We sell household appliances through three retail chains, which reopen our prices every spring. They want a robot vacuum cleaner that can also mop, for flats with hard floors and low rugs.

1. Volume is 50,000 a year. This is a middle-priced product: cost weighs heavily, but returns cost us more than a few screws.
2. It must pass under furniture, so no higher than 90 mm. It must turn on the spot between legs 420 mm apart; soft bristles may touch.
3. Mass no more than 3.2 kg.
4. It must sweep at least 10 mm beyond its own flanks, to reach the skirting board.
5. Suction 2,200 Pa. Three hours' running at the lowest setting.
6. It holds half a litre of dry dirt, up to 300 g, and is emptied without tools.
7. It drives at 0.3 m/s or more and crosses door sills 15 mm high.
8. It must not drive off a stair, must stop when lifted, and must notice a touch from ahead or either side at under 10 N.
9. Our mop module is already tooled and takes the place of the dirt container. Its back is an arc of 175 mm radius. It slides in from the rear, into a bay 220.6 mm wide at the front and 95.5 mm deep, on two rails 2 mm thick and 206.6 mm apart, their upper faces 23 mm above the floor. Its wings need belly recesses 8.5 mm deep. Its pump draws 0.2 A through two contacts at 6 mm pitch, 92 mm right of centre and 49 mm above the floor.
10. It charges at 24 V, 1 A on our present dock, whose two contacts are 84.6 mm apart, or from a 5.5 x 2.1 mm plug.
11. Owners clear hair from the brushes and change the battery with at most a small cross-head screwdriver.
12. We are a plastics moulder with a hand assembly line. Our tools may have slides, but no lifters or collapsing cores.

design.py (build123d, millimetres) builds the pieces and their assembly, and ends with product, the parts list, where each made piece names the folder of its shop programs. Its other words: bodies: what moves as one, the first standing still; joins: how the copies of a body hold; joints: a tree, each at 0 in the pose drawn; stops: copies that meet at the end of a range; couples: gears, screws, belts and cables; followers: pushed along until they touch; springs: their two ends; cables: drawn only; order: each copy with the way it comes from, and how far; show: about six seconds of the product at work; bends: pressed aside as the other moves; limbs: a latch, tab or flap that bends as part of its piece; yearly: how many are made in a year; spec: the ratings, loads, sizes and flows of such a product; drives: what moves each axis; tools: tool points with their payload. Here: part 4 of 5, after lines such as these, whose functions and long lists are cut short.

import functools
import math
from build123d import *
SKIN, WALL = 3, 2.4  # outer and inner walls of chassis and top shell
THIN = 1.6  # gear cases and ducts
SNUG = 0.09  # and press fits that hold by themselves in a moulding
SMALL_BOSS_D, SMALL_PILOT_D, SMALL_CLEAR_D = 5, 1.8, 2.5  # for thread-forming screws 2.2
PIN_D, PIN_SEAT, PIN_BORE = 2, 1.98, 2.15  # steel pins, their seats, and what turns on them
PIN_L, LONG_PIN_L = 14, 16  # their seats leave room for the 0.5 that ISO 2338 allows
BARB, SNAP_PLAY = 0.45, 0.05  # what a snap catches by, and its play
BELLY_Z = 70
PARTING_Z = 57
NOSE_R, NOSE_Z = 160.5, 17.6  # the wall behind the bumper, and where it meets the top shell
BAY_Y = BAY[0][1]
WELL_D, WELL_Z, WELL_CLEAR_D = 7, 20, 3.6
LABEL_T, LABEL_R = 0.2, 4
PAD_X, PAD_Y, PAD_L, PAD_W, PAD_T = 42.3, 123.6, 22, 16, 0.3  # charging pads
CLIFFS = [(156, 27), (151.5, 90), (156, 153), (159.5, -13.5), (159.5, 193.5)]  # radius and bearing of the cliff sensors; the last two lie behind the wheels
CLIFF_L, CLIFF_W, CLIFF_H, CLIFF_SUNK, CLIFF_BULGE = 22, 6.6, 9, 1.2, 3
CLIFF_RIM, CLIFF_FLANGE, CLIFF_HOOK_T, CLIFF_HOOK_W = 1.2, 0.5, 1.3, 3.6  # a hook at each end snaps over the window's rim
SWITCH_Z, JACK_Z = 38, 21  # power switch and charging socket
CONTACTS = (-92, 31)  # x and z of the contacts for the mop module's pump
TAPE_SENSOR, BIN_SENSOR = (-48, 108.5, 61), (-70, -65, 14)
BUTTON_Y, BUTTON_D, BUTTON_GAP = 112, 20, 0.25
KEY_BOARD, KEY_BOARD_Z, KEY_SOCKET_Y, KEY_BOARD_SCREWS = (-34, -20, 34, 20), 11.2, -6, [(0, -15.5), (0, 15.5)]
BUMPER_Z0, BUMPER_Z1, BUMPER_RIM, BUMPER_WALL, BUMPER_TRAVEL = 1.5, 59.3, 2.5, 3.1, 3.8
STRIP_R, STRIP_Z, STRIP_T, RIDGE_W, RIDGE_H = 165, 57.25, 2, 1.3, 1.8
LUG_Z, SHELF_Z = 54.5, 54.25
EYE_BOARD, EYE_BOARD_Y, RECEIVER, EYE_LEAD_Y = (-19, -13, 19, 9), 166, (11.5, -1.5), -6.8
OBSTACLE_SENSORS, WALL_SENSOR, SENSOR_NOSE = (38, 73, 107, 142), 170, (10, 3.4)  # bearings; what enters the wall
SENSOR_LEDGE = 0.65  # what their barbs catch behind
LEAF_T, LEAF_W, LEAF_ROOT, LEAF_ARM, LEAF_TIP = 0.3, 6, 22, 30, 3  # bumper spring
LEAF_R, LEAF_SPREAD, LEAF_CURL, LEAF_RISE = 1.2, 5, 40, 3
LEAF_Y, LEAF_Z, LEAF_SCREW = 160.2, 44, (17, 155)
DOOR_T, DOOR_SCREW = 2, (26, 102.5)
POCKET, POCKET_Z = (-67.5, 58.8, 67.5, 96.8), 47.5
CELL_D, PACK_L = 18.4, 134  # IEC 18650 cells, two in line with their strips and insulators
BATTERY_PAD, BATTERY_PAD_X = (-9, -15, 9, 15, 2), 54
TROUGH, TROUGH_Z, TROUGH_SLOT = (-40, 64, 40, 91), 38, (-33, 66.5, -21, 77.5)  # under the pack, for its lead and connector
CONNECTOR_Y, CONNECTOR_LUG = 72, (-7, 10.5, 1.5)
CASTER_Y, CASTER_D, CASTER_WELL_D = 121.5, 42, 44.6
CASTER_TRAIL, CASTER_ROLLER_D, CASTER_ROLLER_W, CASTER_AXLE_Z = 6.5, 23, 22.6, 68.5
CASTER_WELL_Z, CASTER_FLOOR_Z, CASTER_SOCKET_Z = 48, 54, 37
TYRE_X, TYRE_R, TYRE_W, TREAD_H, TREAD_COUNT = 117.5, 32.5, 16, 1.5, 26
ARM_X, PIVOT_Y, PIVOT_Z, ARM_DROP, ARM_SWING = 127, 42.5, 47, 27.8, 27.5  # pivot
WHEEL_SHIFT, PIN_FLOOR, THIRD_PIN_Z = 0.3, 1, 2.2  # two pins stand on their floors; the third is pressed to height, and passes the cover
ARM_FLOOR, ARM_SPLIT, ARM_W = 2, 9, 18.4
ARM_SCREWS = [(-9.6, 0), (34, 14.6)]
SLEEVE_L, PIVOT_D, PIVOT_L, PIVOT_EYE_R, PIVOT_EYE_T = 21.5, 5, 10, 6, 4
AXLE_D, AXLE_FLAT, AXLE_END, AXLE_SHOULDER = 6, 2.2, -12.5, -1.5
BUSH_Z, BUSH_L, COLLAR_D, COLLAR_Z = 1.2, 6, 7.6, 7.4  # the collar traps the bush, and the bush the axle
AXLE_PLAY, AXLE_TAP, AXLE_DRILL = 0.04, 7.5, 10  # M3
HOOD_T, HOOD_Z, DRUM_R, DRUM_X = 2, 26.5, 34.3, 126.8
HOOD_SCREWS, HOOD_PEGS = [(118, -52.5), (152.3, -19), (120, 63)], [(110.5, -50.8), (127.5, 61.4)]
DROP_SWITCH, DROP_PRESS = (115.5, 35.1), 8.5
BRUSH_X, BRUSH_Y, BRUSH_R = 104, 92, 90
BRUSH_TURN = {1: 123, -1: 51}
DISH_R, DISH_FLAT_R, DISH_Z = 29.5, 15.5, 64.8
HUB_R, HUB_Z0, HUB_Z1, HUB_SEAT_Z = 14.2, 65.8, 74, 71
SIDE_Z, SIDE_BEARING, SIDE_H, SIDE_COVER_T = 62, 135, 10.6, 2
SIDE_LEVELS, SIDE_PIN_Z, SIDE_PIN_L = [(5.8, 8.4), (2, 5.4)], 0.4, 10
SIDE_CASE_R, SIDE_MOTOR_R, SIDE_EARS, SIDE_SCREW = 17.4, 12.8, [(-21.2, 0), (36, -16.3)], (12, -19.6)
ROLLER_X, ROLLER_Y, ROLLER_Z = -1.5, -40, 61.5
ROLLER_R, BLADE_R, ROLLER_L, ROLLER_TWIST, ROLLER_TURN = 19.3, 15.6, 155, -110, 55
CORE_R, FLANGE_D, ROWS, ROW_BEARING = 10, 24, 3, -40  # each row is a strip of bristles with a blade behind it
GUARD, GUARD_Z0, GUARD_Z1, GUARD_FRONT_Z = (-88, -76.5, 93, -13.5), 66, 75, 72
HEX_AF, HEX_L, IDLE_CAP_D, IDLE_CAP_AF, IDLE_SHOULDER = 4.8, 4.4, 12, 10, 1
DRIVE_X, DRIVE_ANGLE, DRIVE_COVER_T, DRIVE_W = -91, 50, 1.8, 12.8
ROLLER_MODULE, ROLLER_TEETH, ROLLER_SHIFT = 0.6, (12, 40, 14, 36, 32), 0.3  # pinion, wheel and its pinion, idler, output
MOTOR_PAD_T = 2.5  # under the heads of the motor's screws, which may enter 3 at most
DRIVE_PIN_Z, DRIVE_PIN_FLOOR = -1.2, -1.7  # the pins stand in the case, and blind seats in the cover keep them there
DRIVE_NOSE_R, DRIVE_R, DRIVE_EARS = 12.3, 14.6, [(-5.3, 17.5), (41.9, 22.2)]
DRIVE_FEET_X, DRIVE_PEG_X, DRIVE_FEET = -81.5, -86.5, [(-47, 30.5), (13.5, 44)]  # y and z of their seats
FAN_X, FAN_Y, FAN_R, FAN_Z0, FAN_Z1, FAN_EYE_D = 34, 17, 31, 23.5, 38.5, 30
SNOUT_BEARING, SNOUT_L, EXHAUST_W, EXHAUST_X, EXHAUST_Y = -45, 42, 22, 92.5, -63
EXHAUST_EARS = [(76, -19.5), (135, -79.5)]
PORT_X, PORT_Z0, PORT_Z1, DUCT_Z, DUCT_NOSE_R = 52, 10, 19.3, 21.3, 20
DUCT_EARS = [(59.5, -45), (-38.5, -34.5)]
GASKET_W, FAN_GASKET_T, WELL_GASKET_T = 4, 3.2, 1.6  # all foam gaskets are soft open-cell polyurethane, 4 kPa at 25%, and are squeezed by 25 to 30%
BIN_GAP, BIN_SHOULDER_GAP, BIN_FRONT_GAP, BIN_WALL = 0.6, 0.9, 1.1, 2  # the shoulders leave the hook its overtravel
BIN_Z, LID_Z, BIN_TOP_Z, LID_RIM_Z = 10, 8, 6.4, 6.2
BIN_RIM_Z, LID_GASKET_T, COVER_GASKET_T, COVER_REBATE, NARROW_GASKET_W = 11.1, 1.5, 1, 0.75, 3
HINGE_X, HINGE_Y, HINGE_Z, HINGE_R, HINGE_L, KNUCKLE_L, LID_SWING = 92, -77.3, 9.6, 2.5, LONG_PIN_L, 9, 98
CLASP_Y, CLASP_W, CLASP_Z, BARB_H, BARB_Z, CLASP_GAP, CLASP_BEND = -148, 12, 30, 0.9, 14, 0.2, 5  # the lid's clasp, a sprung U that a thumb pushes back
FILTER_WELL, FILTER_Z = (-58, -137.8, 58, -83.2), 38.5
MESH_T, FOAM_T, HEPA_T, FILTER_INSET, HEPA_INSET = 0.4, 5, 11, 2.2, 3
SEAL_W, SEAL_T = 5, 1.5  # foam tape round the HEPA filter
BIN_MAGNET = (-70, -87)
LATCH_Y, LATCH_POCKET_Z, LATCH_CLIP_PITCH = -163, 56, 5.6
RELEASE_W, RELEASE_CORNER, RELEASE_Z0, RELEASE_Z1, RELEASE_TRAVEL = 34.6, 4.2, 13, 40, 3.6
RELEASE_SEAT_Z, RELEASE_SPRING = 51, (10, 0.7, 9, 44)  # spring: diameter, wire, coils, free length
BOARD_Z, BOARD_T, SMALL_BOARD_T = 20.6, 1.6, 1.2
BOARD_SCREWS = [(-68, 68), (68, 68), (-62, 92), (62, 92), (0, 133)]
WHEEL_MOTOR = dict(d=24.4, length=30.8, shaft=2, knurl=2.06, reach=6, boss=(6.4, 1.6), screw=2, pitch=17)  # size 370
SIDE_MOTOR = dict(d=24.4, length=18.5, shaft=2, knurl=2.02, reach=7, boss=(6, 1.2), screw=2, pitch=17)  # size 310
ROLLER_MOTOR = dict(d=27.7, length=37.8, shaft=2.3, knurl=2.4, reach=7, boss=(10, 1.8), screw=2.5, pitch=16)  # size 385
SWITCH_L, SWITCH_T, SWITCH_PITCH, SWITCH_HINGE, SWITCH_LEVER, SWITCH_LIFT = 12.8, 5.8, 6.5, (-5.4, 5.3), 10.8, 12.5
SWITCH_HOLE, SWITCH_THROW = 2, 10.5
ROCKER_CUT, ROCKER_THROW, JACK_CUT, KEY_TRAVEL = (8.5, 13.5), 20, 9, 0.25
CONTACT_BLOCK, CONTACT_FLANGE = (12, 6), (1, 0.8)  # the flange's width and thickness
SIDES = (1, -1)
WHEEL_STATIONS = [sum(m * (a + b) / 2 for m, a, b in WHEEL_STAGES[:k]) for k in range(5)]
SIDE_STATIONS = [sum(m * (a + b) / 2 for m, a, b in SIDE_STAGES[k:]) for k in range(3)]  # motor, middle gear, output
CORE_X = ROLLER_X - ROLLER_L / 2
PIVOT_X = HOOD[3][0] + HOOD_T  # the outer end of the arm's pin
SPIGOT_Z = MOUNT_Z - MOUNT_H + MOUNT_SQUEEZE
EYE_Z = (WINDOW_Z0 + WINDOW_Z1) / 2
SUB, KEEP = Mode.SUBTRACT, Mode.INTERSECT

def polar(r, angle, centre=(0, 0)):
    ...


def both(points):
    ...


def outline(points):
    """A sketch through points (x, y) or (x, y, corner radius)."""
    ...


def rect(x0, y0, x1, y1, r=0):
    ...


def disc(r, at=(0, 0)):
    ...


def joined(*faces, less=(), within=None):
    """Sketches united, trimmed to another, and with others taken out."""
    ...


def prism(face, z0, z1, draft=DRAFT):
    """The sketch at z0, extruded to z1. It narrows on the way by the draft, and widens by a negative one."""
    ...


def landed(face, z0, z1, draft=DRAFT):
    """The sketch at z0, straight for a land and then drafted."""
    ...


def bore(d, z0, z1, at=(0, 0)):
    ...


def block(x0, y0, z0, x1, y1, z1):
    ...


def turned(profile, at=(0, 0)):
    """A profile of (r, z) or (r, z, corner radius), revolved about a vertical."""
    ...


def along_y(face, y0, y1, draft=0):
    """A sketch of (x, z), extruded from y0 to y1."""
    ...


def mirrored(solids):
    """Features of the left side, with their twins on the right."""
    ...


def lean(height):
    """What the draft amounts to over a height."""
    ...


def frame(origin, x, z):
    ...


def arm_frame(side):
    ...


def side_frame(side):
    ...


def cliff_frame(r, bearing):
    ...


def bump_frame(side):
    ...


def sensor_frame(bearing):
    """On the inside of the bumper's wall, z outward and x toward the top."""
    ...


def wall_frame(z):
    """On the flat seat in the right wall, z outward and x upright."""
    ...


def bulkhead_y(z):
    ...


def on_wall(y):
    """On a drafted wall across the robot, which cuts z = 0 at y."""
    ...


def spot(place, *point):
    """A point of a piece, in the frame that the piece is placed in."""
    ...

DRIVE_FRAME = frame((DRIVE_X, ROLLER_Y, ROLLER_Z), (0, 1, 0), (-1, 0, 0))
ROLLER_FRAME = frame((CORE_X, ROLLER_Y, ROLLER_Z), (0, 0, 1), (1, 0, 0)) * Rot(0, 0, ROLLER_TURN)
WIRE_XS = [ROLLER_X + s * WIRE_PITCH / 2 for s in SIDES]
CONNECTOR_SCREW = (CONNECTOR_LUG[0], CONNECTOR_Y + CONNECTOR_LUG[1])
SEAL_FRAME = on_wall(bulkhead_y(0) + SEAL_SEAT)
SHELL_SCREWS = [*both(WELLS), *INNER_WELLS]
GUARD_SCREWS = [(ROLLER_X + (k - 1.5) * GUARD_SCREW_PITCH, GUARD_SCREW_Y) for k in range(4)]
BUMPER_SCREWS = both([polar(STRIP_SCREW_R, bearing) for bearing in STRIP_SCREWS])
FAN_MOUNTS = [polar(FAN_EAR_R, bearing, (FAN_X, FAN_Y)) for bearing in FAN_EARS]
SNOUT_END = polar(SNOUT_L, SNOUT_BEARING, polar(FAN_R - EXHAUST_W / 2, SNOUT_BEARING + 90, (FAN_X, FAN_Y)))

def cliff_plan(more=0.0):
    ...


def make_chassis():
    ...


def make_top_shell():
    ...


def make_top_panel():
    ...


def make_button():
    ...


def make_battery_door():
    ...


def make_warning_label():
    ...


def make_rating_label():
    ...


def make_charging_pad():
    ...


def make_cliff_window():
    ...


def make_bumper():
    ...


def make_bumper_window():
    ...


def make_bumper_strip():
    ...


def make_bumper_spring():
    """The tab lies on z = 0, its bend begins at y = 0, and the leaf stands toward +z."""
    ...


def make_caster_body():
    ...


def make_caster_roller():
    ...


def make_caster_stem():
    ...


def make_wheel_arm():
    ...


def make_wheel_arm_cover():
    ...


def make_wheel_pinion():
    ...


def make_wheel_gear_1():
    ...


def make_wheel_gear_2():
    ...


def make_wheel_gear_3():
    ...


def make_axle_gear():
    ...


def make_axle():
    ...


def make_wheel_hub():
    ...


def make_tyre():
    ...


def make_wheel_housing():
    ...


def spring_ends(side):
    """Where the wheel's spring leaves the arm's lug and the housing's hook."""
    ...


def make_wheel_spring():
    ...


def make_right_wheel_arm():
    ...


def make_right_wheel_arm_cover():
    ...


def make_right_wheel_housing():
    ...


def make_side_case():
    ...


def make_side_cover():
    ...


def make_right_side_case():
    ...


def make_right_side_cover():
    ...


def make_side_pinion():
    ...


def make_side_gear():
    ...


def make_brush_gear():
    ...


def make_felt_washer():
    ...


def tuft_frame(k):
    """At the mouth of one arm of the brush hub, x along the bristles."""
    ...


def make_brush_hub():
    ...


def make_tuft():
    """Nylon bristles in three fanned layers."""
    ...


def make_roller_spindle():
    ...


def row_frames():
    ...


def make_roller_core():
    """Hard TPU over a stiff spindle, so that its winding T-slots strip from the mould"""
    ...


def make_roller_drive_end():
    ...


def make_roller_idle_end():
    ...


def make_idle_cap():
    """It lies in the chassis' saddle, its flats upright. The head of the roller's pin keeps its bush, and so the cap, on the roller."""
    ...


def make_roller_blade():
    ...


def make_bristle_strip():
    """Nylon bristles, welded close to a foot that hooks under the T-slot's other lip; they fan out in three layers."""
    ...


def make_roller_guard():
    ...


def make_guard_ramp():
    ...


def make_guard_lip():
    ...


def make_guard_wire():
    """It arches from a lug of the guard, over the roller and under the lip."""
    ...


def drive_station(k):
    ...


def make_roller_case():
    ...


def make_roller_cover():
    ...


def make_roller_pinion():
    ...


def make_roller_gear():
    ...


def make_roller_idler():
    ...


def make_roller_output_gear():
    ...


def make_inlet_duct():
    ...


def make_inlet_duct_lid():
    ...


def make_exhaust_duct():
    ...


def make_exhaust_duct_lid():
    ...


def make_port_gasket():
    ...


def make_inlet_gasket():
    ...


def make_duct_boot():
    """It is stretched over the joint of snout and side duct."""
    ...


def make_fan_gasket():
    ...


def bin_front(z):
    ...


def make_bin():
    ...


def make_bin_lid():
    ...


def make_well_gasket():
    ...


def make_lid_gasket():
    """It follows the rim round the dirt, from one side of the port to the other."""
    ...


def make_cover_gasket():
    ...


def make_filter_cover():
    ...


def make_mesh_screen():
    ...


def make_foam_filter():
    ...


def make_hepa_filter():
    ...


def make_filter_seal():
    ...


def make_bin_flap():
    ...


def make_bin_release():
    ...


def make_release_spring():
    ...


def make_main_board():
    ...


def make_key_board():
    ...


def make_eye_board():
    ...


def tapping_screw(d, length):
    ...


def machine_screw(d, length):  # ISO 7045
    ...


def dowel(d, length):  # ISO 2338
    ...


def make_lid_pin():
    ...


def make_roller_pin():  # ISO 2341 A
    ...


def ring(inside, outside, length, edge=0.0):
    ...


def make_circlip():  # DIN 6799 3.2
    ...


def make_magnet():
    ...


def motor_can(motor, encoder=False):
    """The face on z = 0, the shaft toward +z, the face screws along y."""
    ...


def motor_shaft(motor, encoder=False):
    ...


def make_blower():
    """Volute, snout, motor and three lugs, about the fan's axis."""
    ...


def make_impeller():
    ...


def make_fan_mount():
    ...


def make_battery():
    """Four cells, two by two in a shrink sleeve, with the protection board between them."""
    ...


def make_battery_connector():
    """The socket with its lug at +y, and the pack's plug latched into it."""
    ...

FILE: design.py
def make_battery_pad():
    with BuildPart() as pad:
        extrude(rect(*BATTERY_PAD), 3)
    return pad.part


def make_switch_case():
    """Subminiature microswitch 13 x 6, lying on a broad side; the origin is between its holes, the lever at +y."""
    with BuildPart() as case:
        add(block(-SWITCH_L / 2, -1.5, 0, SWITCH_L / 2, 5, SWITCH_T))
        chamfer(case.edges().filter_by(Axis.Z), 0.4)
        add([block(x - 0.25, -5, 2.3, x + 0.25, -1, 3.5) for x in (-5.08, 0, 5.08)])  # terminals
        add([*(bore(SWITCH_HOLE, -1, 7, at) for at in both([(SWITCH_PITCH / 2, 0)])), bore(1.3, 1.2, 4.6, SWITCH_HINGE)], mode=SUB)
    return case.part


def make_switch_lever():
    """About its hinge, at rest."""
    with BuildPart() as lever:
        add(prism(joined(disc(0.6), rect(0, -0.15, SWITCH_LEVER, 0.15).moved(Rot(0, 0, SWITCH_LIFT))), 1.3, 4.5, 0))
    return lever.part


def make_rocker_housing():
    (w, h), deep = ROCKER_CUT, 10.5
    with BuildPart() as housing:
        add([prism(rect(-7.5, -5.25, 7.5, 5.25, 1), 0, 1.5, 0), block(0.15 - h / 2, 0.15 - w / 2, -deep, h / 2 - 0.15, w / 2 - 0.15, 0)])
        add(mirrored([along_y(outline([(h / 2 - 0.2, 0.7 - SKIN), (h / 2 + 0.55, 0.35 - SKIN), (h / 2 - 0.2, -6.8)]), -1.9, 1.9)]) + [block(x - 0.4, -1.4, -deep - 6, x + 0.4, 1.4, -deep) for x in (0, 5)])
        add([block(-5.6, -3.4, -4, 5.6, 3.4, 2), along_y(disc(0.65, (0, 0.75)), -3.85, 3.85)], mode=SUB)
    return housing.part


def make_rocker():
    """About its pivot."""
    with BuildPart() as rocker:
        add([along_y(joined(disc(5.45), within=outline([(0, 1.05), (5.5, 2.1), (5.5, -2), (-5.5, -2), (-5.5, 2.1)])), -3.25, 3.25), along_y(disc(0.6), -3.8, 3.8)])
    return rocker.part


def make_charging_socket():
    """Barrel socket 5.5 x 2.1 that snaps into a round hole."""
    r = JACK_CUT / 2
    with BuildPart() as socket:
        add(turned([(0, 0), (1, 0), (1, -8), (3, -8), (3, 1.2), (r + 1.5, 1.2, 0.5), (r + 1.5, 0), (r - 0.05, 0), (r - 0.05, 0.65 - SKIN), (r + 0.4, 0.55 - SKIN), (r - 0.3, -5), (r - 0.3, -12), (0, -12)]))
        add([block(x - 0.2, -1.1, -16, x + 0.2, 1.1, -11) for x in (-2.5, 2.5)])
    return socket.part


def make_tact_switch():
    with BuildPart() as body:
        add([block(-3, -3, 0, 3, 3, 3.5), *(block(-4.5, y - 0.35, 0, 4.5, y + 0.35, 0.3) for y in (-2.25, 2.25))])
        add(bore(3.7, 2.2, 4), mode=SUB)
    return body.part


def make_tact_plunger():
    with BuildPart() as plunger:
        add(bore(3.5, 2.2 + KEY_TRAVEL, 4.3))
    return plunger.part


def make_cliff_sensor():
    """An infrared lamp and a phototransistor in a black holder, which looks toward +z."""
    rim = 1 - CLIFF_H - CLIFF_RIM
    with BuildPart() as sensor:
        add([landed(cliff_plan(SNUG / 2 - 1.1), rim, -4.5, 3), block(-4, -3, rim - 1, 4, 3, rim), block(-4, -2, -CLIFF_H - 4, 4, 2, rim)])
        add([turned([(0, -4.6), (1.5, -4.6), (1.5, -1.6, 1.4), (0, -1.6)], (x, 0)) for x in (-4.5, 4.5)] + [block(-0.6, -2, -4.6, 0.6, 2, -1.3)])
    return sensor.part


def sensor_barbs(length):
    """At both ends of a sensor's nose, which is so long."""
    x = SENSOR_NOSE[0] / 2
    catch = SENSOR_LEDGE + SNAP_PLAY
    return mirrored([along_y(outline([(x - 0.3, catch), (x + BARB, catch), (x + BARB, catch + 0.05), (x, length), (x - 0.3, length)]), -1.2, 1.2)])


def sensor_slits():
    """They leave each barb on a tongue that bends."""
    x = SENSOR_NOSE[0] / 2
    return mirrored([block(x - 1.1, -5, -3.5, x - 0.6, 5, 3), block(x, -5, -3.5, x + 0.3, 5, 0)])


def make_obstacle_sensor():
    """An infrared lamp and a phototransistor, each in its own cell of a black holder, which looks toward +z."""
    tall, wide = SENSOR_NOSE
    with BuildPart() as sensor:
        add([block(-7, -3, -5.5, 7, 3, 0), block(-tall / 2, -wide / 2, 0, tall / 2, wide / 2, 1.25), *sensor_barbs(1.25)])
        add([*sensor_slits(), *(bore(2.6, -1, 2, (x, 0)) for x in (-2, 2))], mode=SUB)
        add([turned([(0, -1.1), (1.1, -1.1), (1.1, 1, 1), (0, 1)], (x, 0)) for x in (-2, 2)])
    return sensor.part


def make_wall_sensor():
    """A time-of-flight module, whose own cover glass ends its nose."""
    tall, wide = SENSOR_NOSE
    with BuildPart() as sensor:
        add([block(-7, -4, -4.5, 7, 4, 0), block(-tall / 2, -wide / 2, 0, tall / 2, wide / 2, 2.4), *sensor_barbs(2.4)])
        add(sensor_slits(), mode=SUB)
    return sensor.part


def make_hall_module():
    with BuildPart() as module:
        add([block(-4, -4, 0, 14, 4, 1.2), block(9, -2, 1, 13, 2, 2.7), block(3.5, -3, 1, 7.5, 3, 4.5)])
        add(bore(SMALL_CLEAR_D, -1, 2), mode=SUB)
    return module.part


def make_mop_contacts():
    """Two spring pins, pointing to -y, in a block that snaps into the bulkhead from the bay."""
    (w, h), (wide, thick), catch = (size / 2 - SNAP_PLAY for size in CONTACT_BLOCK), CONTACT_FLANGE, SKIN + 3 * SNAP_PLAY
    with BuildPart() as contacts:
        add([block(-w, 0, -h, w, 5.5, h), along_y(rect(-w - wide, -h - wide, w + wide, h + wide, wide), 0, thick)])
        add(mirrored([prism(outline([(w, catch), (w + BARB + SNAP_PLAY, catch), (w + BARB + SNAP_PLAY, catch + 0.4), (w, 5.5)]), -1.5, 1.5, 0)]))
        add(mirrored([block(w - 1.5, thick, -h, w - 0.7, 6, h)]), mode=SUB)
        add([along_y(disc(1, (x, 0)), -0.5, 8) for x in (-3, 3)])
    return contacts.part


# ---------------------------------------------------------------- where the pieces lie

OVER, FACING = Rot(180, 0, 0), Rot(0, 180, 0)
TOOTH_TURN = 4 * 360 / ROLLER_TEETH[4]  # the output gear, turned by whole teeth to meet the roller's hexagon
CASTER_AXLE = (0, CASTER_Y - CASTER_TRAIL, CASTER_AXLE_Z)
IDLE_FRAME = frame((CORE_X + ROLLER_L + 2.8, ROLLER_Y, ROLLER_Z), (0, 0, 1), (1, 0, 0))
ROCKER_FRAME = wall_frame(SWITCH_Z) * Pos(0, 0, 0.75)
FILTER_FLOOR = FILTER_Z - 1.8
BOARD_FRAME = Pos(0, 0, BOARD_Z) * FACING
KEY_FRAME = Pos(0, BUTTON_Y, KEY_BOARD_Z + SMALL_BOARD_T) * FACING
EYE_FRAME = frame((0, EYE_BOARD_Y, EYE_Z), (1, 0, 0), (0, 1, 0))


def drop_frame(side):
    x, y = DROP_SWITCH
    return Pos(side * x, y, HOOD_Z - SWITCH_T / 2) * Rot(0, 90 - 90 * side, 0) * Pos(0, 0, -SWITCH_T / 2)


def wheel_frame(side, station=4):
    return arm_frame(side) * Pos(WHEEL_STATIONS[station], 0)


def side_station(side, station):
    return side_frame(side) * Pos(SIDE_STATIONS[station], 0)


def brush_frame(side):
    return Pos(side * BRUSH_X, BRUSH_Y) * Rot(0, 0, BRUSH_TURN[side])


def roller_station(station):
    return DRIVE_FRAME * Pos(*drive_station(station)) * Rot(0, 0, DRIVE_ANGLE)


def from_to(start, end):
    return Location(Plane(tuple(start), z_dir=Vector(*end) - Vector(*start)))


if __name__ == "__main__":
    small_screw, switch_screw, screw, long_screw = tapping_screw(2.2, 6.5), tapping_screw(1.6, 10), tapping_screw(2.9, 9.5), tapping_screw(2.9, 13)
    motor_screw, roller_motor_screw, hub_screw = machine_screw(2, 4), machine_screw(2.5, 5), machine_screw(3, 8)
    side_pin, gear_pin, long_pin, caster_pin, pivot_pin, roller_pin, lid_pin = dowel(PIN_D, SIDE_PIN_L), dowel(PIN_D, PIN_L), dowel(PIN_D, LONG_PIN_L), dowel(PIN_D, 30), dowel(PIVOT_D, PIVOT_L), make_roller_pin(), make_lid_pin()
    axle_bush, roller_bush, washer, inner_ring, outer_ring = ring(AXLE_D, 10, BUSH_L, 0.2), ring(3.02, 6, 4, 0.15), ring(3.2, 7, 0.5), ring(8, 10.6, 5), ring(10.64, 16, 5, 0.2)
    wheel_motor, wheel_rotor, side_motor, side_rotor = motor_can(WHEEL_MOTOR, True), motor_shaft(WHEEL_MOTOR, True), motor_can(SIDE_MOTOR), motor_shaft(SIDE_MOTOR)
    roller_motor, roller_rotor = motor_can(ROLLER_MOTOR), motor_shaft(ROLLER_MOTOR)
    chassis, top_shell, top_panel, button, battery_door = make_chassis(), make_top_shell(), make_top_panel(), make_button(), make_battery_door()
    warning_label, rating_label, charging_pad, cliff_window, cliff_sensor = make_warning_label(), make_rating_label(), make_charging_pad(), make_cliff_window(), make_cliff_sensor()
    bumper, bumper_window, bumper_strip, bumper_spring = make_bumper(), make_bumper_window(), make_bumper_strip(), make_bumper_spring()
    caster_body, caster_roller, caster_stem, circlip = make_caster_body(), make_caster_roller(), make_caster_stem(), make_circlip()
    wheel_arm, wheel_arm_cover, wheel_housing = make_wheel_arm(), make_wheel_arm_cover(), make_wheel_housing()
    right_wheel_arm, right_wheel_arm_cover, right_wheel_housing = make_right_wheel_arm(), make_right_wheel_arm_cover(), make_right_wheel_housing()
    wheel_pinion, wheel_gear_1, wheel_gear_2, wheel_gear_3, axle_gear = make_wheel_pinion(), make_wheel_gear_1(), make_wheel_gear_2(), make_wheel_gear_3(), make_axle_gear()
    axle, wheel_hub, tyre, wheel_spring = make_axle(), make_wheel_hub(), make_tyre(), make_wheel_spring()
    side_case, side_cover, right_side_case, right_side_cover = make_side_case(), make_side_cover(), make_right_side_case(), make_right_side_cover()
    side_pinion, side_gear, brush_gear, felt_washer, brush_hub, tuft = make_side_pinion(), make_side_gear(), make_brush_gear(), make_felt_washer(), make_brush_hub(), make_tuft()
    roller_spindle, roller_core, roller_drive_end, roller_idle_end, idle_cap = make_roller_spindle(), make_roller_core(), make_roller_drive_end(), make_roller_idle_end(), make_idle_cap()
    roller_blade, bristle_strip, roller_guard, guard_ramp, guard_lip, guard_wire = make_roller_blade(), make_bristle_strip(), make_roller_guard(), make_guard_ramp(), make_guard_lip(), make_guard_wire()
    roller_case, roller_cover, roller_pinion = make_roller_case(), make_roller_cover(), make_roller_pinion()
    roller_gear, roller_idler, roller_output_gear = make_roller_gear(), make_roller_idler(), make_roller_output_gear()
    inlet_duct, inlet_duct_lid, exhaust_duct, exhaust_duct_lid = make_inlet_duct(), make_inlet_duct_lid(), make_exhaust_duct(), make_exhaust_duct_lid()
    port_gasket, inlet_gasket, fan_gasket, duct_boot = make_port_gasket(), make_inlet_gasket(), make_fan_gasket(), make_duct_boot()
    blower, impeller, fan_mount, large_washer = make_blower(), make_impeller(), make_fan_mount(), ring(3.2, 9, 0.8)
    well_gasket, lid_gasket, cover_gasket, filter_seal, battery_connector = make_well_gasket(), make_lid_gasket(), make_cover_gasket(), make_filter_seal(), make_battery_connector()
    obstacle_sensor, wall_sensor = make_obstacle_sensor(), make_wall_sensor()
    dust_bin, bin_lid, filter_cover, bin_flap, bin_release, release_spring = make_bin(), make_bin_lid(), make_filter_cover(), make_bin_flap(), make_bin_release(), make_release_spring()
    mesh_screen, foam_filter, hepa_filter, magnet = make_mesh_screen(), make_foam_filter(), make_hepa_filter(), make_magnet()
    main_board, key_board, eye_board, battery, battery_pad = make_main_board(), make_key_board(), make_eye_board(), make_battery(), make_battery_pad()
    switch_case, switch_lever, rocker_housing, rocker, charging_socket = make_switch_case(), make_switch_lever(), make_rocker_housing(), make_rocker(), make_charging_socket()
    tact_switch, tact_plunger, hall_module, mop_contacts = make_tact_switch(), make_tact_plunger(), make_hall_module(), make_mop_contacts()

    assembly = Compound(children=[
        Location() * chassis,  # Chassis-1
        Location() * top_shell,  # Top shell-1
        Location() * top_panel,  # Top panel-1
        *[Pos(*at, WELL_Z) * screw for at in SHELL_SCREWS],  # Shell screw
        Pos(0, BUTTON_Y) * button,  # Button-1
        KEY_FRAME * key_board,  # Key board-1
        KEY_FRAME * Pos(0, 0, SMALL_BOARD_T) * tact_switch,  # Start switch-1
        KEY_FRAME * Pos(0, 0, SMALL_BOARD_T) * tact_plunger,  # Start switch plunger-1
        *[KEY_FRAME * Pos(*at) * OVER * small_screw for at in KEY_BOARD_SCREWS],  # Key board screw
        BOARD_FRAME * main_board,  # Main board-1
        *[BOARD_FRAME * Pos(*at, BOARD_T) * screw for at in BOARD_SCREWS],  # Main board screw
        *[Pos(s * BATTERY_PAD_X, (POCKET[1] + POCKET[3]) / 2, POCKET_Z) * battery_pad for s in SIDES],  # Battery pad
        Pos(0, CONNECTOR_Y, TROUGH_Z) * battery_connector,  # Battery connector-1
        Pos(*CONNECTOR_SCREW, TROUGH_Z + CONNECTOR_LUG[2]) * small_screw,  # Connector screw-1
        Pos(0, (POCKET[1] + POCKET[3]) / 2, BELLY_Z - DOOR_T - CELL_D) * battery,  # Battery pack-1
        Location() * battery_door,  # Battery door-1
        *[Pos(*at, BELLY_Z - 1.9) * small_screw for at in both([DOOR_SCREW])],  # Door screw
        Pos(0, 0, BELLY_Z - LABEL_T) * warning_label,  # Warning label-1
        Pos(0, 0, BELLY_Z - LABEL_T - 0.1) * rating_label,  # Rating label-1
        *[Pos(s * PAD_X, PAD_Y, BELLY_Z - PAD_T) * charging_pad for s in SIDES],  # Charging pad
        *[cliff_frame(*at) * cliff_window for at in CLIFFS],  # Cliff window
        *[cliff_frame(*at) * cliff_sensor for at in CLIFFS],  # Cliff sensor
        *[Pos(*at) * Rot(0, 0, turn) * FACING * hall_module for at, turn in ((TAPE_SENSOR, 0), (BIN_SENSOR, 90))],  # Hall sensor
        *[Pos(*at) * FACING * Pos(0, 0, 1.2) * small_screw for at in (TAPE_SENSOR, BIN_SENSOR)],  # Hall sensor screw
        Pos(CONTACTS[0], bulkhead_y(CONTACTS[1]), CONTACTS[1]) * mop_contacts,  # Mop contacts-1
        wall_frame(SWITCH_Z) * rocker_housing,  # Power switch-1
        ROCKER_FRAME * Rot(0, ROCKER_THROW / 2, 0) * rocker,  # Power switch rocker-1
        wall_frame(JACK_Z) * charging_socket,  # Charging socket-1
        Location() * bumper,  # Bumper-1
        Location() * bumper_window,  # Bumper window-1
        Location() * bumper_strip,  # Bumper strip-1
        *[Pos(*at, STRIP_Z + STRIP_T) * small_screw for at in BUMPER_SCREWS],  # Strip screw
        EYE_FRAME * eye_board,  # Eye board-1
        *[sensor_frame(bearing) * obstacle_sensor for bearing in OBSTACLE_SENSORS],  # Obstacle sensor
        sensor_frame(WALL_SENSOR) * wall_sensor,  # Wall sensor-1
        Pos(0, LEAF_Y - LEAF_R, LEAF_Z) * FACING * bumper_spring,  # Bumper spring-1
        *[Pos(*at, LEAF_Z - LEAF_T) * OVER * small_screw for at in both([LEAF_SCREW])],  # Bumper spring screw
        *[bump_frame(s) * switch_case for s in SIDES],  # Bump switch
        *[bump_frame(s) * Pos(*SWITCH_HINGE) * switch_lever for s in SIDES],  # Bump switch lever
        *[bump_frame(s) * Pos(SWITCH_PITCH / 2, 0, SWITCH_T / 2) * Rot(90 + 90 * s, 0, 0) * Pos(0, 0, SWITCH_T / 2) * switch_screw for s in SIDES],  # Bump switch screw
        Pos(0, CASTER_Y) * caster_body,  # Caster body-1
        Pos(0, CASTER_Y, CASTER_FLOOR_Z) * caster_stem,  # Caster stem-1
        Pos(0, CASTER_Y, CASTER_SOCKET_Z - 0.78) * circlip,  # Caster clip-1
        Pos(CASTER_AXLE) * Rot(0, 90, 0) * caster_roller,  # Caster roller-1
        Pos(CASTER_AXLE) * Rot(0, 90, 0) * Pos(0, 0, -15) * caster_pin,  # Caster pin-1
        Location() * wheel_housing,  # Left wheel housing-1
        Location() * right_wheel_housing,  # Right wheel housing-1
        *[Pos(*at, PIVOT_Z - HOOD_T) * OVER * screw for at in both(HOOD_SCREWS)],  # Housing screw
        *[drop_frame(s) * switch_case for s in SIDES],  # Drop switch

        *[drop_frame(s) * Pos(*SWITCH_HINGE) * Rot(0, 0, -DROP_PRESS) * switch_lever for s in SIDES],  # Drop switch lever
        *[Pos(s * (DROP_SWITCH[0] + SWITCH_PITCH / 2), DROP_SWITCH[1], HOOD_Z - SWITCH_T) * OVER * switch_screw for s in SIDES],  # Drop switch screw
        *[from_to(*spring_ends(s)) * wheel_spring for s in SIDES],  # Wheel spring
        *[frame((s * PIVOT_X, PIVOT_Y, PIVOT_Z), (0, 1, 0), (-s, 0, 0)) * pivot_pin for s in SIDES],  # Pivot pin
        arm_frame(1) * wheel_arm,  # Left wheel arm-1
        arm_frame(-1) * right_wheel_arm,  # Right wheel arm-1
        arm_frame(1) * wheel_arm_cover,  # Left arm cover-1
        arm_frame(-1) * right_wheel_arm_cover,  # Right arm cover-1
        *[arm_frame(s) * Pos(x, s * y, ARM_SPLIT + 1.7) * small_screw for s in SIDES for x, y in ARM_SCREWS],  # Arm cover screw
        *[arm_frame(s) * Rot(0, 0, 90 - 90 * s) * wheel_motor for s in SIDES],  # Wheel motor
        *[arm_frame(s) * wheel_rotor for s in SIDES],  # Wheel motor rotor
        *[arm_frame(s) * Pos(0, k * WHEEL_MOTOR["pitch"] / 2, ARM_FLOOR) * motor_screw for s in SIDES for k in SIDES],  # Wheel motor screw
        *[wheel_frame(s, k) * Pos(0, 0, PIN_FLOOR) * gear_pin for s in SIDES for k in (1, 2)],  # Wheel gear pin
        *[wheel_frame(s, 3) * Pos(0, 0, THIRD_PIN_Z) * long_pin for s in SIDES],  # Third gear pin
        *[wheel_frame(s, 0) * wheel_pinion for s in SIDES],  # Wheel pinion
        *[wheel_frame(s, 1) * wheel_gear_1 for s in SIDES],  # First wheel gear
        *[wheel_frame(s, 2) * wheel_gear_2 for s in SIDES],  # Second wheel gear
        *[wheel_frame(s, 3) * wheel_gear_3 for s in SIDES],  # Third wheel gear
        *[wheel_frame(s) * axle_gear for s in SIDES],  # Axle gear
        *[wheel_frame(s) * Pos(0, 0, BUSH_Z) * axle_bush for s in SIDES],  # Axle bush
        *[wheel_frame(s) * axle for s in SIDES],  # Axle
        *[wheel_frame(s) * wheel_hub for s in SIDES],  # Wheel hub
        *[wheel_frame(s) * Pos(0, 0, TYRE_X - ARM_X) * Rot(90 - 90 * s, 0, 0) * tyre for s in SIDES],  # Tyre
        *[wheel_frame(s) * Pos(0, 0, AXLE_END - 2) * OVER * hub_screw for s in SIDES],  # Wheel screw
        side_frame(1) * side_case,  # Left brush case-1
        side_frame(-1) * right_side_case,  # Right brush case-1
        side_frame(1) * side_cover,  # Left brush cover-1
        side_frame(-1) * right_side_cover,  # Right brush cover-1
        *[side_frame(s) * Pos(x, s * y, SIDE_H + SIDE_COVER_T) * long_screw for s in SIDES for x, y in SIDE_EARS],  # Brush case screw
        *[side_frame(s) * Pos(SIDE_SCREW[0], s * SIDE_SCREW[1], SIDE_H + SIDE_COVER_T) * small_screw for s in SIDES],  # Brush cover screw
        *[side_station(s, 0) * Pos(0, 0, SIDE_H + SIDE_COVER_T) * OVER * side_motor for s in SIDES],  # Brush motor
        *[side_station(s, 0) * Pos(0, 0, SIDE_H + SIDE_COVER_T) * OVER * side_rotor for s in SIDES],  # Brush motor rotor
        *[side_station(s, 0) * Pos(0, k * SIDE_MOTOR["pitch"] / 2, SIDE_H) * OVER * motor_screw for s in SIDES for k in SIDES],  # Brush motor screw
        *[side_station(s, 0) * side_pinion for s in SIDES],  # Brush pinion
        *[side_station(s, 1) * Pos(0, 0, SIDE_PIN_Z) * side_pin for s in SIDES],  # Brush gear pin
        *[side_station(s, 1) * side_gear for s in SIDES],  # Middle brush gear
        *[brush_frame(s) * Pos(0, 0, SIDE_Z) * OVER * brush_gear for s in SIDES],  # Brush output gear
        *[brush_frame(s) * Pos(0, 0, DISH_Z) * felt_washer for s in SIDES],  # Felt washer
        *[brush_frame(s) * brush_hub for s in SIDES],  # Brush hub
        *[brush_frame(s) * tuft_frame(k) * tuft for s in SIDES for k in range(3)],  # Bristle tuft
        *[brush_frame(s) * Pos(0, 0, HUB_SEAT_Z) * small_screw for s in SIDES],  # Brush screw
        DRIVE_FRAME * roller_case,  # Roller gear case-1
        DRIVE_FRAME * roller_cover,  # Roller gear cover-1
        *[DRIVE_FRAME * Pos(*at) * OVER * small_screw for at in DRIVE_EARS],  # Roller case screw
        *[Pos(DRIVE_FEET_X, y, z - 2) * OVER * screw for y, z in DRIVE_FEET],  # Roller drive screw
        roller_station(0) * roller_motor,  # Roller motor-1
        roller_station(0) * roller_rotor,  # Roller motor rotor-1
        *[roller_station(0) * Pos(0, k * ROLLER_MOTOR["pitch"] / 2, MOTOR_PAD_T) * roller_motor_screw for k in SIDES],  # Roller motor screw
        roller_station(0) * roller_pinion,  # Roller pinion-1
        *[roller_station(k) * Pos(0, 0, DRIVE_PIN_Z) * gear_pin for k in (1, 2)],  # Roller gear pin
        roller_station(1) * roller_gear,  # First roller gear-1
        roller_station(2) * roller_idler,  # Roller idler gear-1
        roller_station(3) * Rot(0, 0, TOOTH_TURN) * roller_output_gear,  # Roller output gear-1
        DRIVE_FRAME * inner_ring,  # Bearing inner ring-1
        DRIVE_FRAME * outer_ring,  # Bearing outer ring-1
        ROLLER_FRAME * roller_spindle,  # Roller spindle-1
        ROLLER_FRAME * roller_core,  # Roller core-1
        ROLLER_FRAME * roller_drive_end,  # Roller drive end-1
        ROLLER_FRAME * Pos(0, 0, ROLLER_L) * roller_idle_end,  # Roller idle end-1
        ROLLER_FRAME * Pos(0, 0, ROLLER_L - 8) * roller_pin,  # Roller pin-1
        *[ROLLER_FRAME * row * bristle_strip for row in row_frames()],  # Bristle strip
        *[ROLLER_FRAME * row * roller_blade for row in row_frames()],  # Roller blade
        IDLE_FRAME * idle_cap,  # Idle cap-1
        IDLE_FRAME * Pos(0, 0, IDLE_SHOULDER) * roller_bush,  # Roller bush-1
        Location() * roller_guard,  # Roller guard-1
        Location() * guard_ramp,  # Guard ramp-1
        Location() * guard_lip,  # Guard lip-1
        *[Pos(x, 0) * guard_wire for x in WIRE_XS],  # Guard wire
        *[Pos(*at, GUARD_Z1 - 0.9) * small_screw for at in GUARD_SCREWS],  # Guard screw
        Pos(FAN_X, FAN_Y) * blower,  # Blower-1
        Pos(FAN_X, FAN_Y) * impeller,  # Blower impeller-1
        *[Pos(*at) * fan_mount for at in FAN_MOUNTS],  # Blower mount
        *[Pos(*at, SPIGOT_Z) * OVER * large_washer for at in FAN_MOUNTS],  # Blower washer
        *[Pos(*at, SPIGOT_Z - 0.8) * OVER * long_screw for at in FAN_MOUNTS],  # Blower screw
        Pos(FAN_X, FAN_Y, DUCT_Z) * fan_gasket,  # Blower gasket-1
        Location() * inlet_duct,  # Inlet duct-1
        Location() * inlet_duct_lid,  # Inlet duct lid-1
        *[Pos(*at, PORT_Z1) * OVER * screw for at in DUCT_EARS],  # Inlet duct screw
        Location() * exhaust_duct,  # Exhaust duct-1
        Location() * exhaust_duct_lid,  # Exhaust duct lid-1
        *[Pos(*at, FAN_Z1 - THIN) * OVER * screw for at in EXHAUST_EARS],  # Exhaust duct screw
        Pos(*SNOUT_END, (FAN_Z0 + FAN_Z1) / 2) * Rot(0, 0, SNOUT_BEARING + 90) * Rot(90, 0, 0) * duct_boot,  # Duct boot-1
        SEAL_FRAME * port_gasket,  # Port gasket-1
        SEAL_FRAME * inlet_gasket,  # Inlet gasket-1
        Location() * dust_bin,  # Dust bin-1
        on_wall(bin_front(0) - BIN_WALL) * bin_flap,  # Bin flap-1
        Location() * bin_lid,  # Bin lid-1
        *[frame((s * (HINGE_X + HINGE_L / 2), HINGE_Y, HINGE_Z), (0, 1, 0), (-s, 0, 0)) * lid_pin for s in SIDES],  # Lid pin
        Pos(0, 0, BIN_Z) * lid_gasket,  # Lid gasket-1
        Pos(0, 0, LID_Z + COVER_REBATE - COVER_GASKET_T) * cover_gasket,  # Cover gasket-1
        on_wall(FILTER_WELL[3] + lean(BIN_Z - 1) + WELL_GASKET_T) * Pos(0, PORT_Z1) * Rot(0, 0, 180) * well_gasket,  # Well gasket-1
        Pos(*BIN_MAGNET, BIN_Z - 0.1) * magnet,  # Bin magnet-1
        Pos(0, 0, FILTER_FLOOR - MESH_T) * mesh_screen,  # Mesh screen-1
        Pos(0, 0, FILTER_FLOOR - MESH_T - FOAM_T) * foam_filter,  # Foam filter-1
        Pos(0, 0, FILTER_FLOOR - MESH_T - FOAM_T - HEPA_T) * hepa_filter,  # HEPA filter-1
        Pos(0, 0, FILTER_FLOOR - MESH_T - FOAM_T - (HEPA_T + SEAL_W) / 2) * filter_seal,  # Filter seal-1
        Location() * filter_cover,  # Filter cover-1
        Location() * bin_release,  # Bin release-1
        Pos(0, LATCH_Y, RELEASE_Z0 + 2) * release_spring,  # Release spring-1
        Pos(0, LATCH_Y, RELEASE_SEAT_Z) * washer,  # Release washer-1
        Pos(0, LATCH_Y, RELEASE_SEAT_Z + 0.5) * screw,  # Release screw-1
    ])


# ---------------------------------------------------------------- the product


def made(folder, material, finish, **more):
    return {"folder": folder, "material": material, "finish": finish, **more}


def bought(name, material, finish, grams, **more):
    return {"bought": name, "material": material, "finish": finish, "grams": grams, **more}


def face_threads(motor):
    pitch = {2: 0.4, 2.5: 0.45}[motor["screw"]]
    return [{"male": False, "d": motor["screw"], "pitch": pitch, "from": [0, s * motor["pitch"] / 2, 0], "to": [0, s * motor["pitch"] / 2, -3]} for s in SIDES]


def copies(name, count, group=1):
    """So many copies of a piece, or the next so many."""
    return [f"{name}-{(group - 1) * count + k + 1}" for k in range(count)]


def hinge(name, on, moves, place, axis, **more):
    return {"name": name, "type": "hinge", "on": on, "moves": moves, "at": spot(place, 0, 0, 0), "axis": axis, **more}


def put(what, way=None, travel=30, **more):
    return {"put": [what] if isinstance(what, str) else what, **({"from": way, "travel": travel} if way else {}), **more}


BLACK, ORANGE, GREY, WHITE = "#23262b plastic", "#f8703a plastic", "#8a8d91 plastic", "#e9e6dc plastic"
SMOKED, INFRARED, FOAM = "#6a6672 plastic", "#16121a plastic", "#2e2e30 rubber"
WHEEL_UNIT, BRUSH_UNIT, ROLLER_UNIT = "brushed DC motor 370, knurled shaft, 12 V, 6000 rpm, with two-channel Hall encoder", "brushed DC motor 310, knurled shaft, 12 V, 6000 rpm", "brushed DC motor 385, short knurled shaft, 12 V, 9500 rpm, with a PTC protector in its end cap"
BLOWER_UNIT, SWITCH_UNIT = "brushless DC motor 14.4 V 35 W, 22000 rpm, with centrifugal fan, driver and tacho", "subminiature microswitch with lever, 13 x 6, 3 A"
ROCKER_UNIT, TACT_UNIT = "miniature rocker switch 15 x 10, 30 V 6 A", "tactile switch 6 x 6 x 4.3, 12 V 50 mA"
INWARD, OUTWARD, FORWARD, REARWARD, SNOUT_WAY = [0, 0, -1], [0, 0, 1], [0, 1, 0], [0, -1, 0], [*polar(1, SNOUT_BEARING), 0]
HANDS = [(1, 1, "left", "Left"), (2, -1, "right", "Right")]  # copy, side, names
WHEEL_TRAIN = [("motor", "Wheel pinion"), ("first gear", "First wheel gear"), ("second gear", "Second wheel gear"), ("third gear", "Third wheel gear"), ("wheel", "Axle gear")]
BRUSH_TRAIN = [("brush motor", "Brush pinion"), ("brush gear", "Middle brush gear"), ("brush", "Brush output gear")]
ROLLER_TRAIN = [("roller motor", "Roller pinion-1"), ("roller gear", "First roller gear-1"), ("roller idler", "Roller idler gear-1"), ("roller", "Roller output gear-1")]
ROLLER_MESHES = [ROLLER_TEETH[:2], ROLLER_TEETH[2:4], ROLLER_TEETH[3:]]
STRIPS, BLADES, GUARD_WIRES = copies("Bristle strip", ROWS), copies("Roller blade", ROWS), copies("Guard wire", 2)
SENSORS = dict(zip([*copies("Obstacle sensor", len(OBSTACLE_SENSORS)), "Wall sensor-1"], [*OBSTACLE_SENSORS, WALL_SENSOR]))  # and their bearings
BIN_OUT, HINGE_AT = 110, [0, HINGE_Y, HINGE_Z]

PIECES = {
    "Chassis": made("chassis", "ABS", BLACK),
    "Top shell": made("top_shell", "ABS", BLACK),
    "Top panel": made("top_panel", "PC-ABS", BLACK),
    "Button": made("button", "PC", GREY),
    "Battery door": made("battery_door", "ABS", BLACK),
    "Battery pad": made("battery_pad", "foam", FOAM),
    "Warning label": made("warning_label", "PET", "#9aa0aa plastic"),
    "Rating label": made("rating_label", "PET", "#2c2f38 plastic"),
    "Charging pad": made("charging_pad", "brass C260", "nickel"),
    "Cliff window": made("cliff_window", "PC", INFRARED),
    "Bumper": made("bumper", "ABS", BLACK),
    "Bumper window": made("bumper_window", "PC", INFRARED),
    "Bumper strip": made("bumper_strip", "ABS", BLACK),
    "Bumper spring": made("bumper_spring", "stainless spring steel 301", "stainless steel", flexible=True),
    "Caster body": made("caster_body", "acetal (POM)", ORANGE),
    "Caster roller": made("caster_roller", "PA6", BLACK),
    "Caster stem": made("caster_stem", "cold-heading steel C10C", "zinc steel"),
    "Left wheel housing": made("wheel_housing", "ABS", BLACK),
    "Right wheel housing": made("right_wheel_housing", "ABS", BLACK),
    "Left wheel arm": made("wheel_arm", "PA6-GF30", BLACK),
    "Right wheel arm": made("right_wheel_arm", "PA6-GF30", BLACK),
    "Left arm cover": made("wheel_arm_cover", "PA6-GF30", BLACK),
    "Right arm cover": made("right_wheel_arm_cover", "PA6-GF30", BLACK),
    "Wheel pinion": made("wheel_pinion", "acetal (POM)", WHITE),
    "First wheel gear": made("wheel_gear_1", "PA6", WHITE),
    "Second wheel gear": made("wheel_gear_2", "acetal (POM)", WHITE),
    "Third wheel gear": made("wheel_gear_3", "PA6", WHITE),
    "Axle gear": made("axle_gear", "acetal (POM)", WHITE),
    "Axle": made("axle", "free-cutting steel 11SMnPb30", "nickel", threads=[{"male": False, "d": 3, "pitch": 0.5, "from": [0, 0, AXLE_END], "to": [0, 0, AXLE_END + AXLE_TAP]}]),
    "Wheel hub": made("wheel_hub", "ABS", BLACK),
    "Tyre": made("tyre", "TPE", "#5d626b rubber"),
    "Wheel spring": made("wheel_spring", "spring steel", "zinc steel"),
    "Left brush case": made("side_case", "acetal (POM)", BLACK),
    "Right brush case": made("right_side_case", "acetal (POM)", BLACK),
    "Left brush cover": made("side_cover", "acetal (POM)", BLACK),
    "Right brush cover": made("right_side_cover", "acetal (POM)", BLACK),
    "Brush pinion": made("side_pinion", "brass C360", "brass"),
    "Middle brush gear": made("side_gear", "acetal (POM)", WHITE),
    "Brush output gear": made("brush_gear", "PA6", WHITE),
    "Felt washer": made("felt_washer", "felt", "#3a3a3c felt"),
    "Brush hub": made("brush_hub", "TPU", ORANGE),
    "Roller gear case": made("roller_case", "acetal (POM)", BLACK),
    "Roller gear cover": made("roller_cover", "PA6-GF30", BLACK),
    "Roller pinion": made("roller_pinion", "brass C360", "brass"),
    "First roller gear": made("roller_gear", "PA6", WHITE),
    "Roller idler gear": made("roller_idler", "acetal (POM)", WHITE),
    "Roller output gear": made("roller_output_gear", "PA6", WHITE),
    "Roller spindle": made("roller_spindle", "ABS", ORANGE),
    "Roller core": made("roller_core", "TPU", "#f8862e plastic"),
    "Roller drive end": made("roller_drive_end", "ABS", ORANGE),
    "Roller idle end": made("roller_idle_end", "acetal (POM)", ORANGE),
    "Roller blade": made("roller_blade", "TPE", "#7c808a rubber"),
    "Idle cap": made("idle_cap", "acetal (POM)", GREY),
    "Roller guard": made("roller_guard", "ABS", ORANGE),
    "Guard ramp": made("guard_ramp", "ABS", ORANGE),
    "Guard lip": made("guard_lip", "TPE", FOAM),
    "Guard wire": made("guard_wire", "stainless steel 304", "stainless steel"),
    "Inlet duct": made("inlet_duct", "ABS", GREY),
    "Inlet duct lid": made("inlet_duct_lid", "ABS", GREY),
    "Exhaust duct": made("exhaust_duct", "ABS", GREY),
    "Exhaust duct lid": made("exhaust_duct_lid", "ABS", GREY),
    "Port gasket": made("port_gasket", "TPE", FOAM),
    "Inlet gasket": made("inlet_gasket", "TPE", FOAM),
    "Blower gasket": made("fan_gasket", "foam", FOAM),
    "Well gasket": made("well_gasket", "foam", FOAM),
    "Lid gasket": made("lid_gasket", "foam", FOAM),
    "Cover gasket": made("cover_gasket", "foam", FOAM),
    "Duct boot": made("duct_boot", "TPE", FOAM),
    "Dust bin": made("bin", "PC", SMOKED),
    "Bin lid": made("bin_lid", "ABS", SMOKED),
    "Filter cover": made("filter_cover", "ABS", SMOKED),
    "Foam filter": made("foam_filter", "foam", FOAM),
    "Bin flap": made("bin_flap", "rubber NBR", FOAM),
    "Bin release": made("bin_release", "ABS", ORANGE),
    "Release spring": made("release_spring", "stainless steel 304", "stainless steel"),
    "Main board": made("main_board", "FR4", "green"),
    "Key board": made("key_board", "FR4", "green"),
    "Eye board": made("eye_board", "FR4", "green"),
    "Wheel motor": bought(WHEEL_UNIT, "steel", "zinc steel", 60, threads=face_threads(WHEEL_MOTOR)),
    "Wheel motor rotor": bought(WHEEL_UNIT, "steel", "steel", 3),
    "Brush motor": bought(BRUSH_UNIT, "steel", "zinc steel", 29, threads=face_threads(SIDE_MOTOR)),
    "Brush motor rotor": bought(BRUSH_UNIT, "steel", "steel", 0.6),
    "Roller motor": bought(ROLLER_UNIT, "steel", "zinc steel", 76, threads=face_threads(ROLLER_MOTOR)),
    "Roller motor rotor": bought(ROLLER_UNIT, "steel", "steel", 1.5),
    "Blower": bought(BLOWER_UNIT, "PBT-GF30", BLACK, 120),
    "Blower impeller": bought(BLOWER_UNIT, "PBT-GF30", WHITE, 15),
    "Blower mount": bought("rubber grommet 5 x 11 for an 8 mm hole", "rubber", "black rubber", 0.5),
    "Filter seal": bought("self-adhesive closed-cell foam tape 5 x 1.5", "foam", FOAM, 0.2),
    "Blower washer": bought("large or penny washer ISO7093 M3, 9 x 0.8, zinc steel", "mild steel", "zinc steel", 0.35),
    "Battery connector": bought("three-pole latching connector pair with a screw lug, 3.96 mm pitch, 7 A", "PA6", WHITE, 3),
    "Battery pack": bought("lithium-ion battery pack 4S1P 18650, 14.4 V 3.2 Ah, with protection board and thermistor", "lithium cell", "#2f6fc4 plastic", 210),
    "Bump switch": bought(SWITCH_UNIT, "PBT-GF30", BLACK, 0.6),
    "Bump switch lever": bought(SWITCH_UNIT, "stainless steel 304", "stainless steel", 0.1),
    "Drop switch": bought(SWITCH_UNIT, "PBT-GF30", BLACK, 0.6),
    "Drop switch lever": bought(SWITCH_UNIT, "stainless steel 304", "stainless steel", 0.1),
    "Power switch": bought(ROCKER_UNIT, "PA6", BLACK, 1.6),
    "Power switch rocker": bought(ROCKER_UNIT, "PA6", "#b8281e plastic", 0.4),
    "Start switch": bought(TACT_UNIT, "PA6", BLACK, 0.25),
    "Start switch plunger": bought(TACT_UNIT, "PA6", BLACK, 0.05),
    "Charging socket": bought("snap-in DC barrel socket 5.5 x 2.1, 30 V 2 A", "PA6", BLACK, 2),
    "Mop contacts": bought("two-pole spring-pin connector, 6 mm pitch, 2 A", "PA6", BLACK, 1),
    "Cliff sensor": bought("infrared reflective cliff sensor 3.3 V, 940 nm lamp and phototransistor", "ABS", BLACK, 1.5),
    "Obstacle sensor": bought("infrared reflective obstacle sensor 3.3 V, 940 nm lamp and phototransistor", "ABS", BLACK, 0.8),
    "Wall sensor": bought("time-of-flight distance sensor module 3.3 V, I2C, with cover glass", "ABS", INFRARED, 1),
    "Hall sensor": bought("Hall sensor module 3.3 V", "FR4", "green", 0.8),
    "Bristle tuft": bought("nylon bristle tuft, 0.2 mm filaments, 68 long", "PA6", "#17171a plastic", 0.4, flexible=True),
    "Bristle strip": bought("flexible nylon strip brush, 0.15 mm filaments, 12 high, cut to 155", "PA6", "#17171a plastic", 3, flexible=True),
    "Mesh screen": bought("nylon mesh screen 111 x 50", "PA6", WHITE, 0.8),
    "HEPA filter": bought("pleated HEPA filter 110 x 49 x 11", "paper", WHITE, 12),
    "Axle bush": bought("sintered bronze bush 6 x 10 x 6", "sintered bronze", "bronze", 2),
    "Roller bush": bought("sintered bronze bush 3 x 6 x 4", "sintered bronze", "bronze", 0.6),
    "Bearing inner ring": {"bought": "BEARING 688"},
    "Bearing outer ring": {"bought": "BEARING 688"},
    "Bin magnet": {"bought": "MAGNET 6x3"},
    "Caster clip": {"bought": "DIN6799 3.2"},
    "Release washer": {"bought": "ISO7089 M3"},
    "Caster pin": {"bought": "ISO2338 2x30"},
    "Pivot pin": {"bought": "ISO2338 5x10"},
    "Wheel gear pin": {"bought": "ISO2338 2x14"},
    "Third gear pin": {"bought": "ISO2338 2x16"},
    "Lid pin": bought("centre-grooved pin ISO 8742 2 x 16", "steel", "zinc steel", 0.4),
    "Brush gear pin": {"bought": "ISO2338 2x10"},
    "Roller gear pin": {"bought": "ISO2338 2x14"},
    "Roller pin": bought("clevis pin ISO 2341 A 3 x 16", "steel", "zinc steel", 1),
    "Wheel motor screw": {"bought": "ISO7045 M2x4"},
    "Brush motor screw": {"bought": "ISO7045 M2x4"},
    "Roller motor screw": {"bought": "ISO7045 M2.5x5"},
    "Wheel screw": {"bought": "ISO7045 M3x8"},
    **{f"{use} screw": {"bought": "TAPPING 2.9x13"} for use in ("Blower", "Brush case")},
    **{f"{use} screw": {"bought": "TAPPING 2.9x9.5"} for use in ("Shell", "Main board", "Housing", "Roller drive", "Inlet duct", "Exhaust duct", "Release")},
    **{f"{use} screw": {"bought": "TAPPING 2.2x6.5"} for use in ("Key board", "Door", "Connector", "Hall sensor", "Strip", "Bumper spring", "Arm cover", "Brush cover", "Brush", "Roller case", "Guard")},
    **{f"{use} screw": {"bought": "TAPPING 1.6x10"} for use in ("Bump switch", "Drop switch")},
}

BODIES = {
    "frame": ["Chassis-1"],
    "button": ["Button-1"],
    "start plunger": ["Start switch plunger-1"],
    "rocker": ["Power switch rocker-1"],
    "bumper": ["Bumper-1", "Bumper window-1", "Bumper strip-1", "Eye board-1", *SENSORS, *copies("Strip screw", len(BUMPER_SCREWS))],
    "caster": ["Caster body-1", "Caster stem-1", "Caster clip-1", "Caster pin-1"],
    "caster roller": ["Caster roller-1"],
    "roller motor": ["Roller motor rotor-1", "Roller pinion-1"],
    "roller gear": ["First roller gear-1"],
    "roller idler": ["Roller idler gear-1"],
    "roller": ["Roller output gear-1", "Bearing inner ring-1", "Roller spindle-1", "Roller core-1", "Roller drive end-1", "Roller idle end-1", "Roller pin-1", *BLADES, *STRIPS],
    "fan": ["Blower impeller-1"],
    "bin": ["Dust bin-1", "Bin flap-1", "Release spring-1"],
    "lid": ["Bin lid-1", *copies("Lid pin", 2), "Lid gasket-1", "Bin magnet-1", "Mesh screen-1", "Foam filter-1", "HEPA filter-1", "Filter seal-1", "Well gasket-1", "Cover gasket-1", "Filter cover-1"],
    "release": ["Bin release-1", "Release washer-1", "Release screw-1"],
}
JOINS = [
    ["Top panel-1", "Top shell-1", "glue"], ["Start switch-1", "Key board-1", "solder"], *([pad, "Chassis-1", "glue"] for pad in copies("Battery pad", 2)),
    ["Warning label-1", "Battery door-1", "glue"], ["Rating label-1", "Chassis-1", "glue"], ["Bumper window-1", "Bumper-1", "glue"], ["Eye board-1", "Bumper-1", "press"], *([part, "Bumper-1", "snap"] for part in SENSORS),
    *([pad, "Chassis-1", "snap"] for pad in copies("Charging pad", 2)),
    *([window, "Chassis-1", "snap"] for window in copies("Cliff window", len(CLIFFS))),
    *([sensor, window, "press"] for sensor, window in zip(copies("Cliff sensor", len(CLIFFS)), copies("Cliff window", len(CLIFFS)))),
    ["Mop contacts-1", "Chassis-1", "snap"], ["Power switch-1", "Chassis-1", "snap"], ["Charging socket-1", "Chassis-1", "snap"],
    ["Caster stem-1", "Caster body-1", "press"], ["Caster pin-1", "Caster body-1", "snap"],
    ["Roller pinion-1", "Roller motor rotor-1", "press"], ["Bearing outer ring-1", "Roller gear cover-1", "press"], ["Roller output gear-1", "Bearing inner ring-1", "press"],
    *([pin, "Roller gear case-1", "press"] for pin in copies("Roller gear pin", 2)),
    ["Roller drive end-1", "Roller spindle-1", "press"], ["Roller idle end-1", "Roller spindle-1", "press"], ["Roller pin-1", "Roller idle end-1", "press"], ["Roller bush-1", "Idle cap-1", "press"],
    ["Roller core-1", "Roller spindle-1", "overmould"], ["Roller guard-1", "Chassis-1", "snap"], *([wire, "Guard ramp-1", "press"] for wire in GUARD_WIRES),
    ["Inlet duct lid-1", "Inlet duct-1", "weld"], ["Exhaust duct lid-1", "Exhaust duct-1", "weld"], ["Duct boot-1", "Blower-1", "press"],
    ["Port gasket-1", "Inlet duct-1", "glue"], ["Inlet gasket-1", "Chassis-1", "glue"], ["Blower gasket-1", "Inlet duct-1", "glue"],
    ["Bin flap-1", "Dust bin-1", "glue"], *([pin, "Bin lid-1", "press"] for pin in copies("Lid pin", 2)), ["Bin magnet-1", "Bin lid-1", "glue"], ["Filter cover-1", "Bin lid-1", "snap"],
    *([f"{name} gasket-1", "Bin lid-1", "glue"] for name in ("Well", "Lid", "Cover")), ["Filter seal-1", "HEPA filter-1", "glue"],
]
JOINTS = [
    hinge("caster swivel", "frame", "caster", Pos(0, CASTER_Y, CASTER_WELL_Z), OUTWARD, holds_by="load"),
    hinge("caster roller", "caster", "caster roller", Pos(CASTER_AXLE), [1, 0, 0]),
    *(hinge(name, "frame", name, roller_station(k), [1, 0, 0]) for k, (name, _) in enumerate(ROLLER_TRAIN)),
    hinge("fan", "frame", "fan", Pos(FAN_X, FAN_Y, FAN_Z1), INWARD),
    hinge("power switch", "frame", "rocker", ROCKER_FRAME, REARWARD, range=[0, ROCKER_THROW], holds_by=["Power switch rocker-1", "Power switch-1"]),
    {"name": "bumper", "type": "slide", "on": "frame", "moves": "bumper", "at": [0, NOSE_R, LUG_Z], "axis": REARWARD, "range": [0, BUMPER_TRAVEL]},  # its keys let it yaw, and give 1.9 to either side as it goes back
    {"name": "button", "type": "slide", "on": "frame", "moves": "button", "at": [0, BUTTON_Y, 0], "axis": OUTWARD, "range": [0, BUTTON_GAP + KEY_TRAVEL]},
    {"name": "start switch", "type": "slide", "on": "frame", "moves": "start plunger", "at": [0, BUTTON_Y, KEY_BOARD_Z], "axis": OUTWARD, "range": [0, KEY_TRAVEL]},
    {"name": "release", "type": "slide", "on": "bin", "moves": "release", "at": [0, LATCH_Y, RELEASE_SEAT_Z], "axis": OUTWARD, "range": [0, RELEASE_TRAVEL]},
    {"name": "bin", "type": "slide", "on": "frame", "moves": "bin", "at": [0, BAY_Y, PARTING_Z], "axis": REARWARD, "range": [0, BIN_OUT], "comes_out": True, "after": {"release": RELEASE_TRAVEL}, "holds_by": ["Bin release-1", "Top shell-1"]},
    hinge("lid", "bin", "lid", Pos(*HINGE_AT), [1, 0, 0], range=[0, LID_SWING], after={"release": RELEASE_TRAVEL, "bin": BIN_OUT, "clasp": CLASP_BEND}, lifted=True, holds_by=["Bin lid-1", "Dust bin-1"]),
]
COUPLES = [{"follows": fast, "drive": slow, "ratio": -wheel / pinion, "between": [small, large]} for (fast, small), (slow, large), (pinion, wheel) in zip(ROLLER_TRAIN, ROLLER_TRAIN[1:], ROLLER_MESHES)]
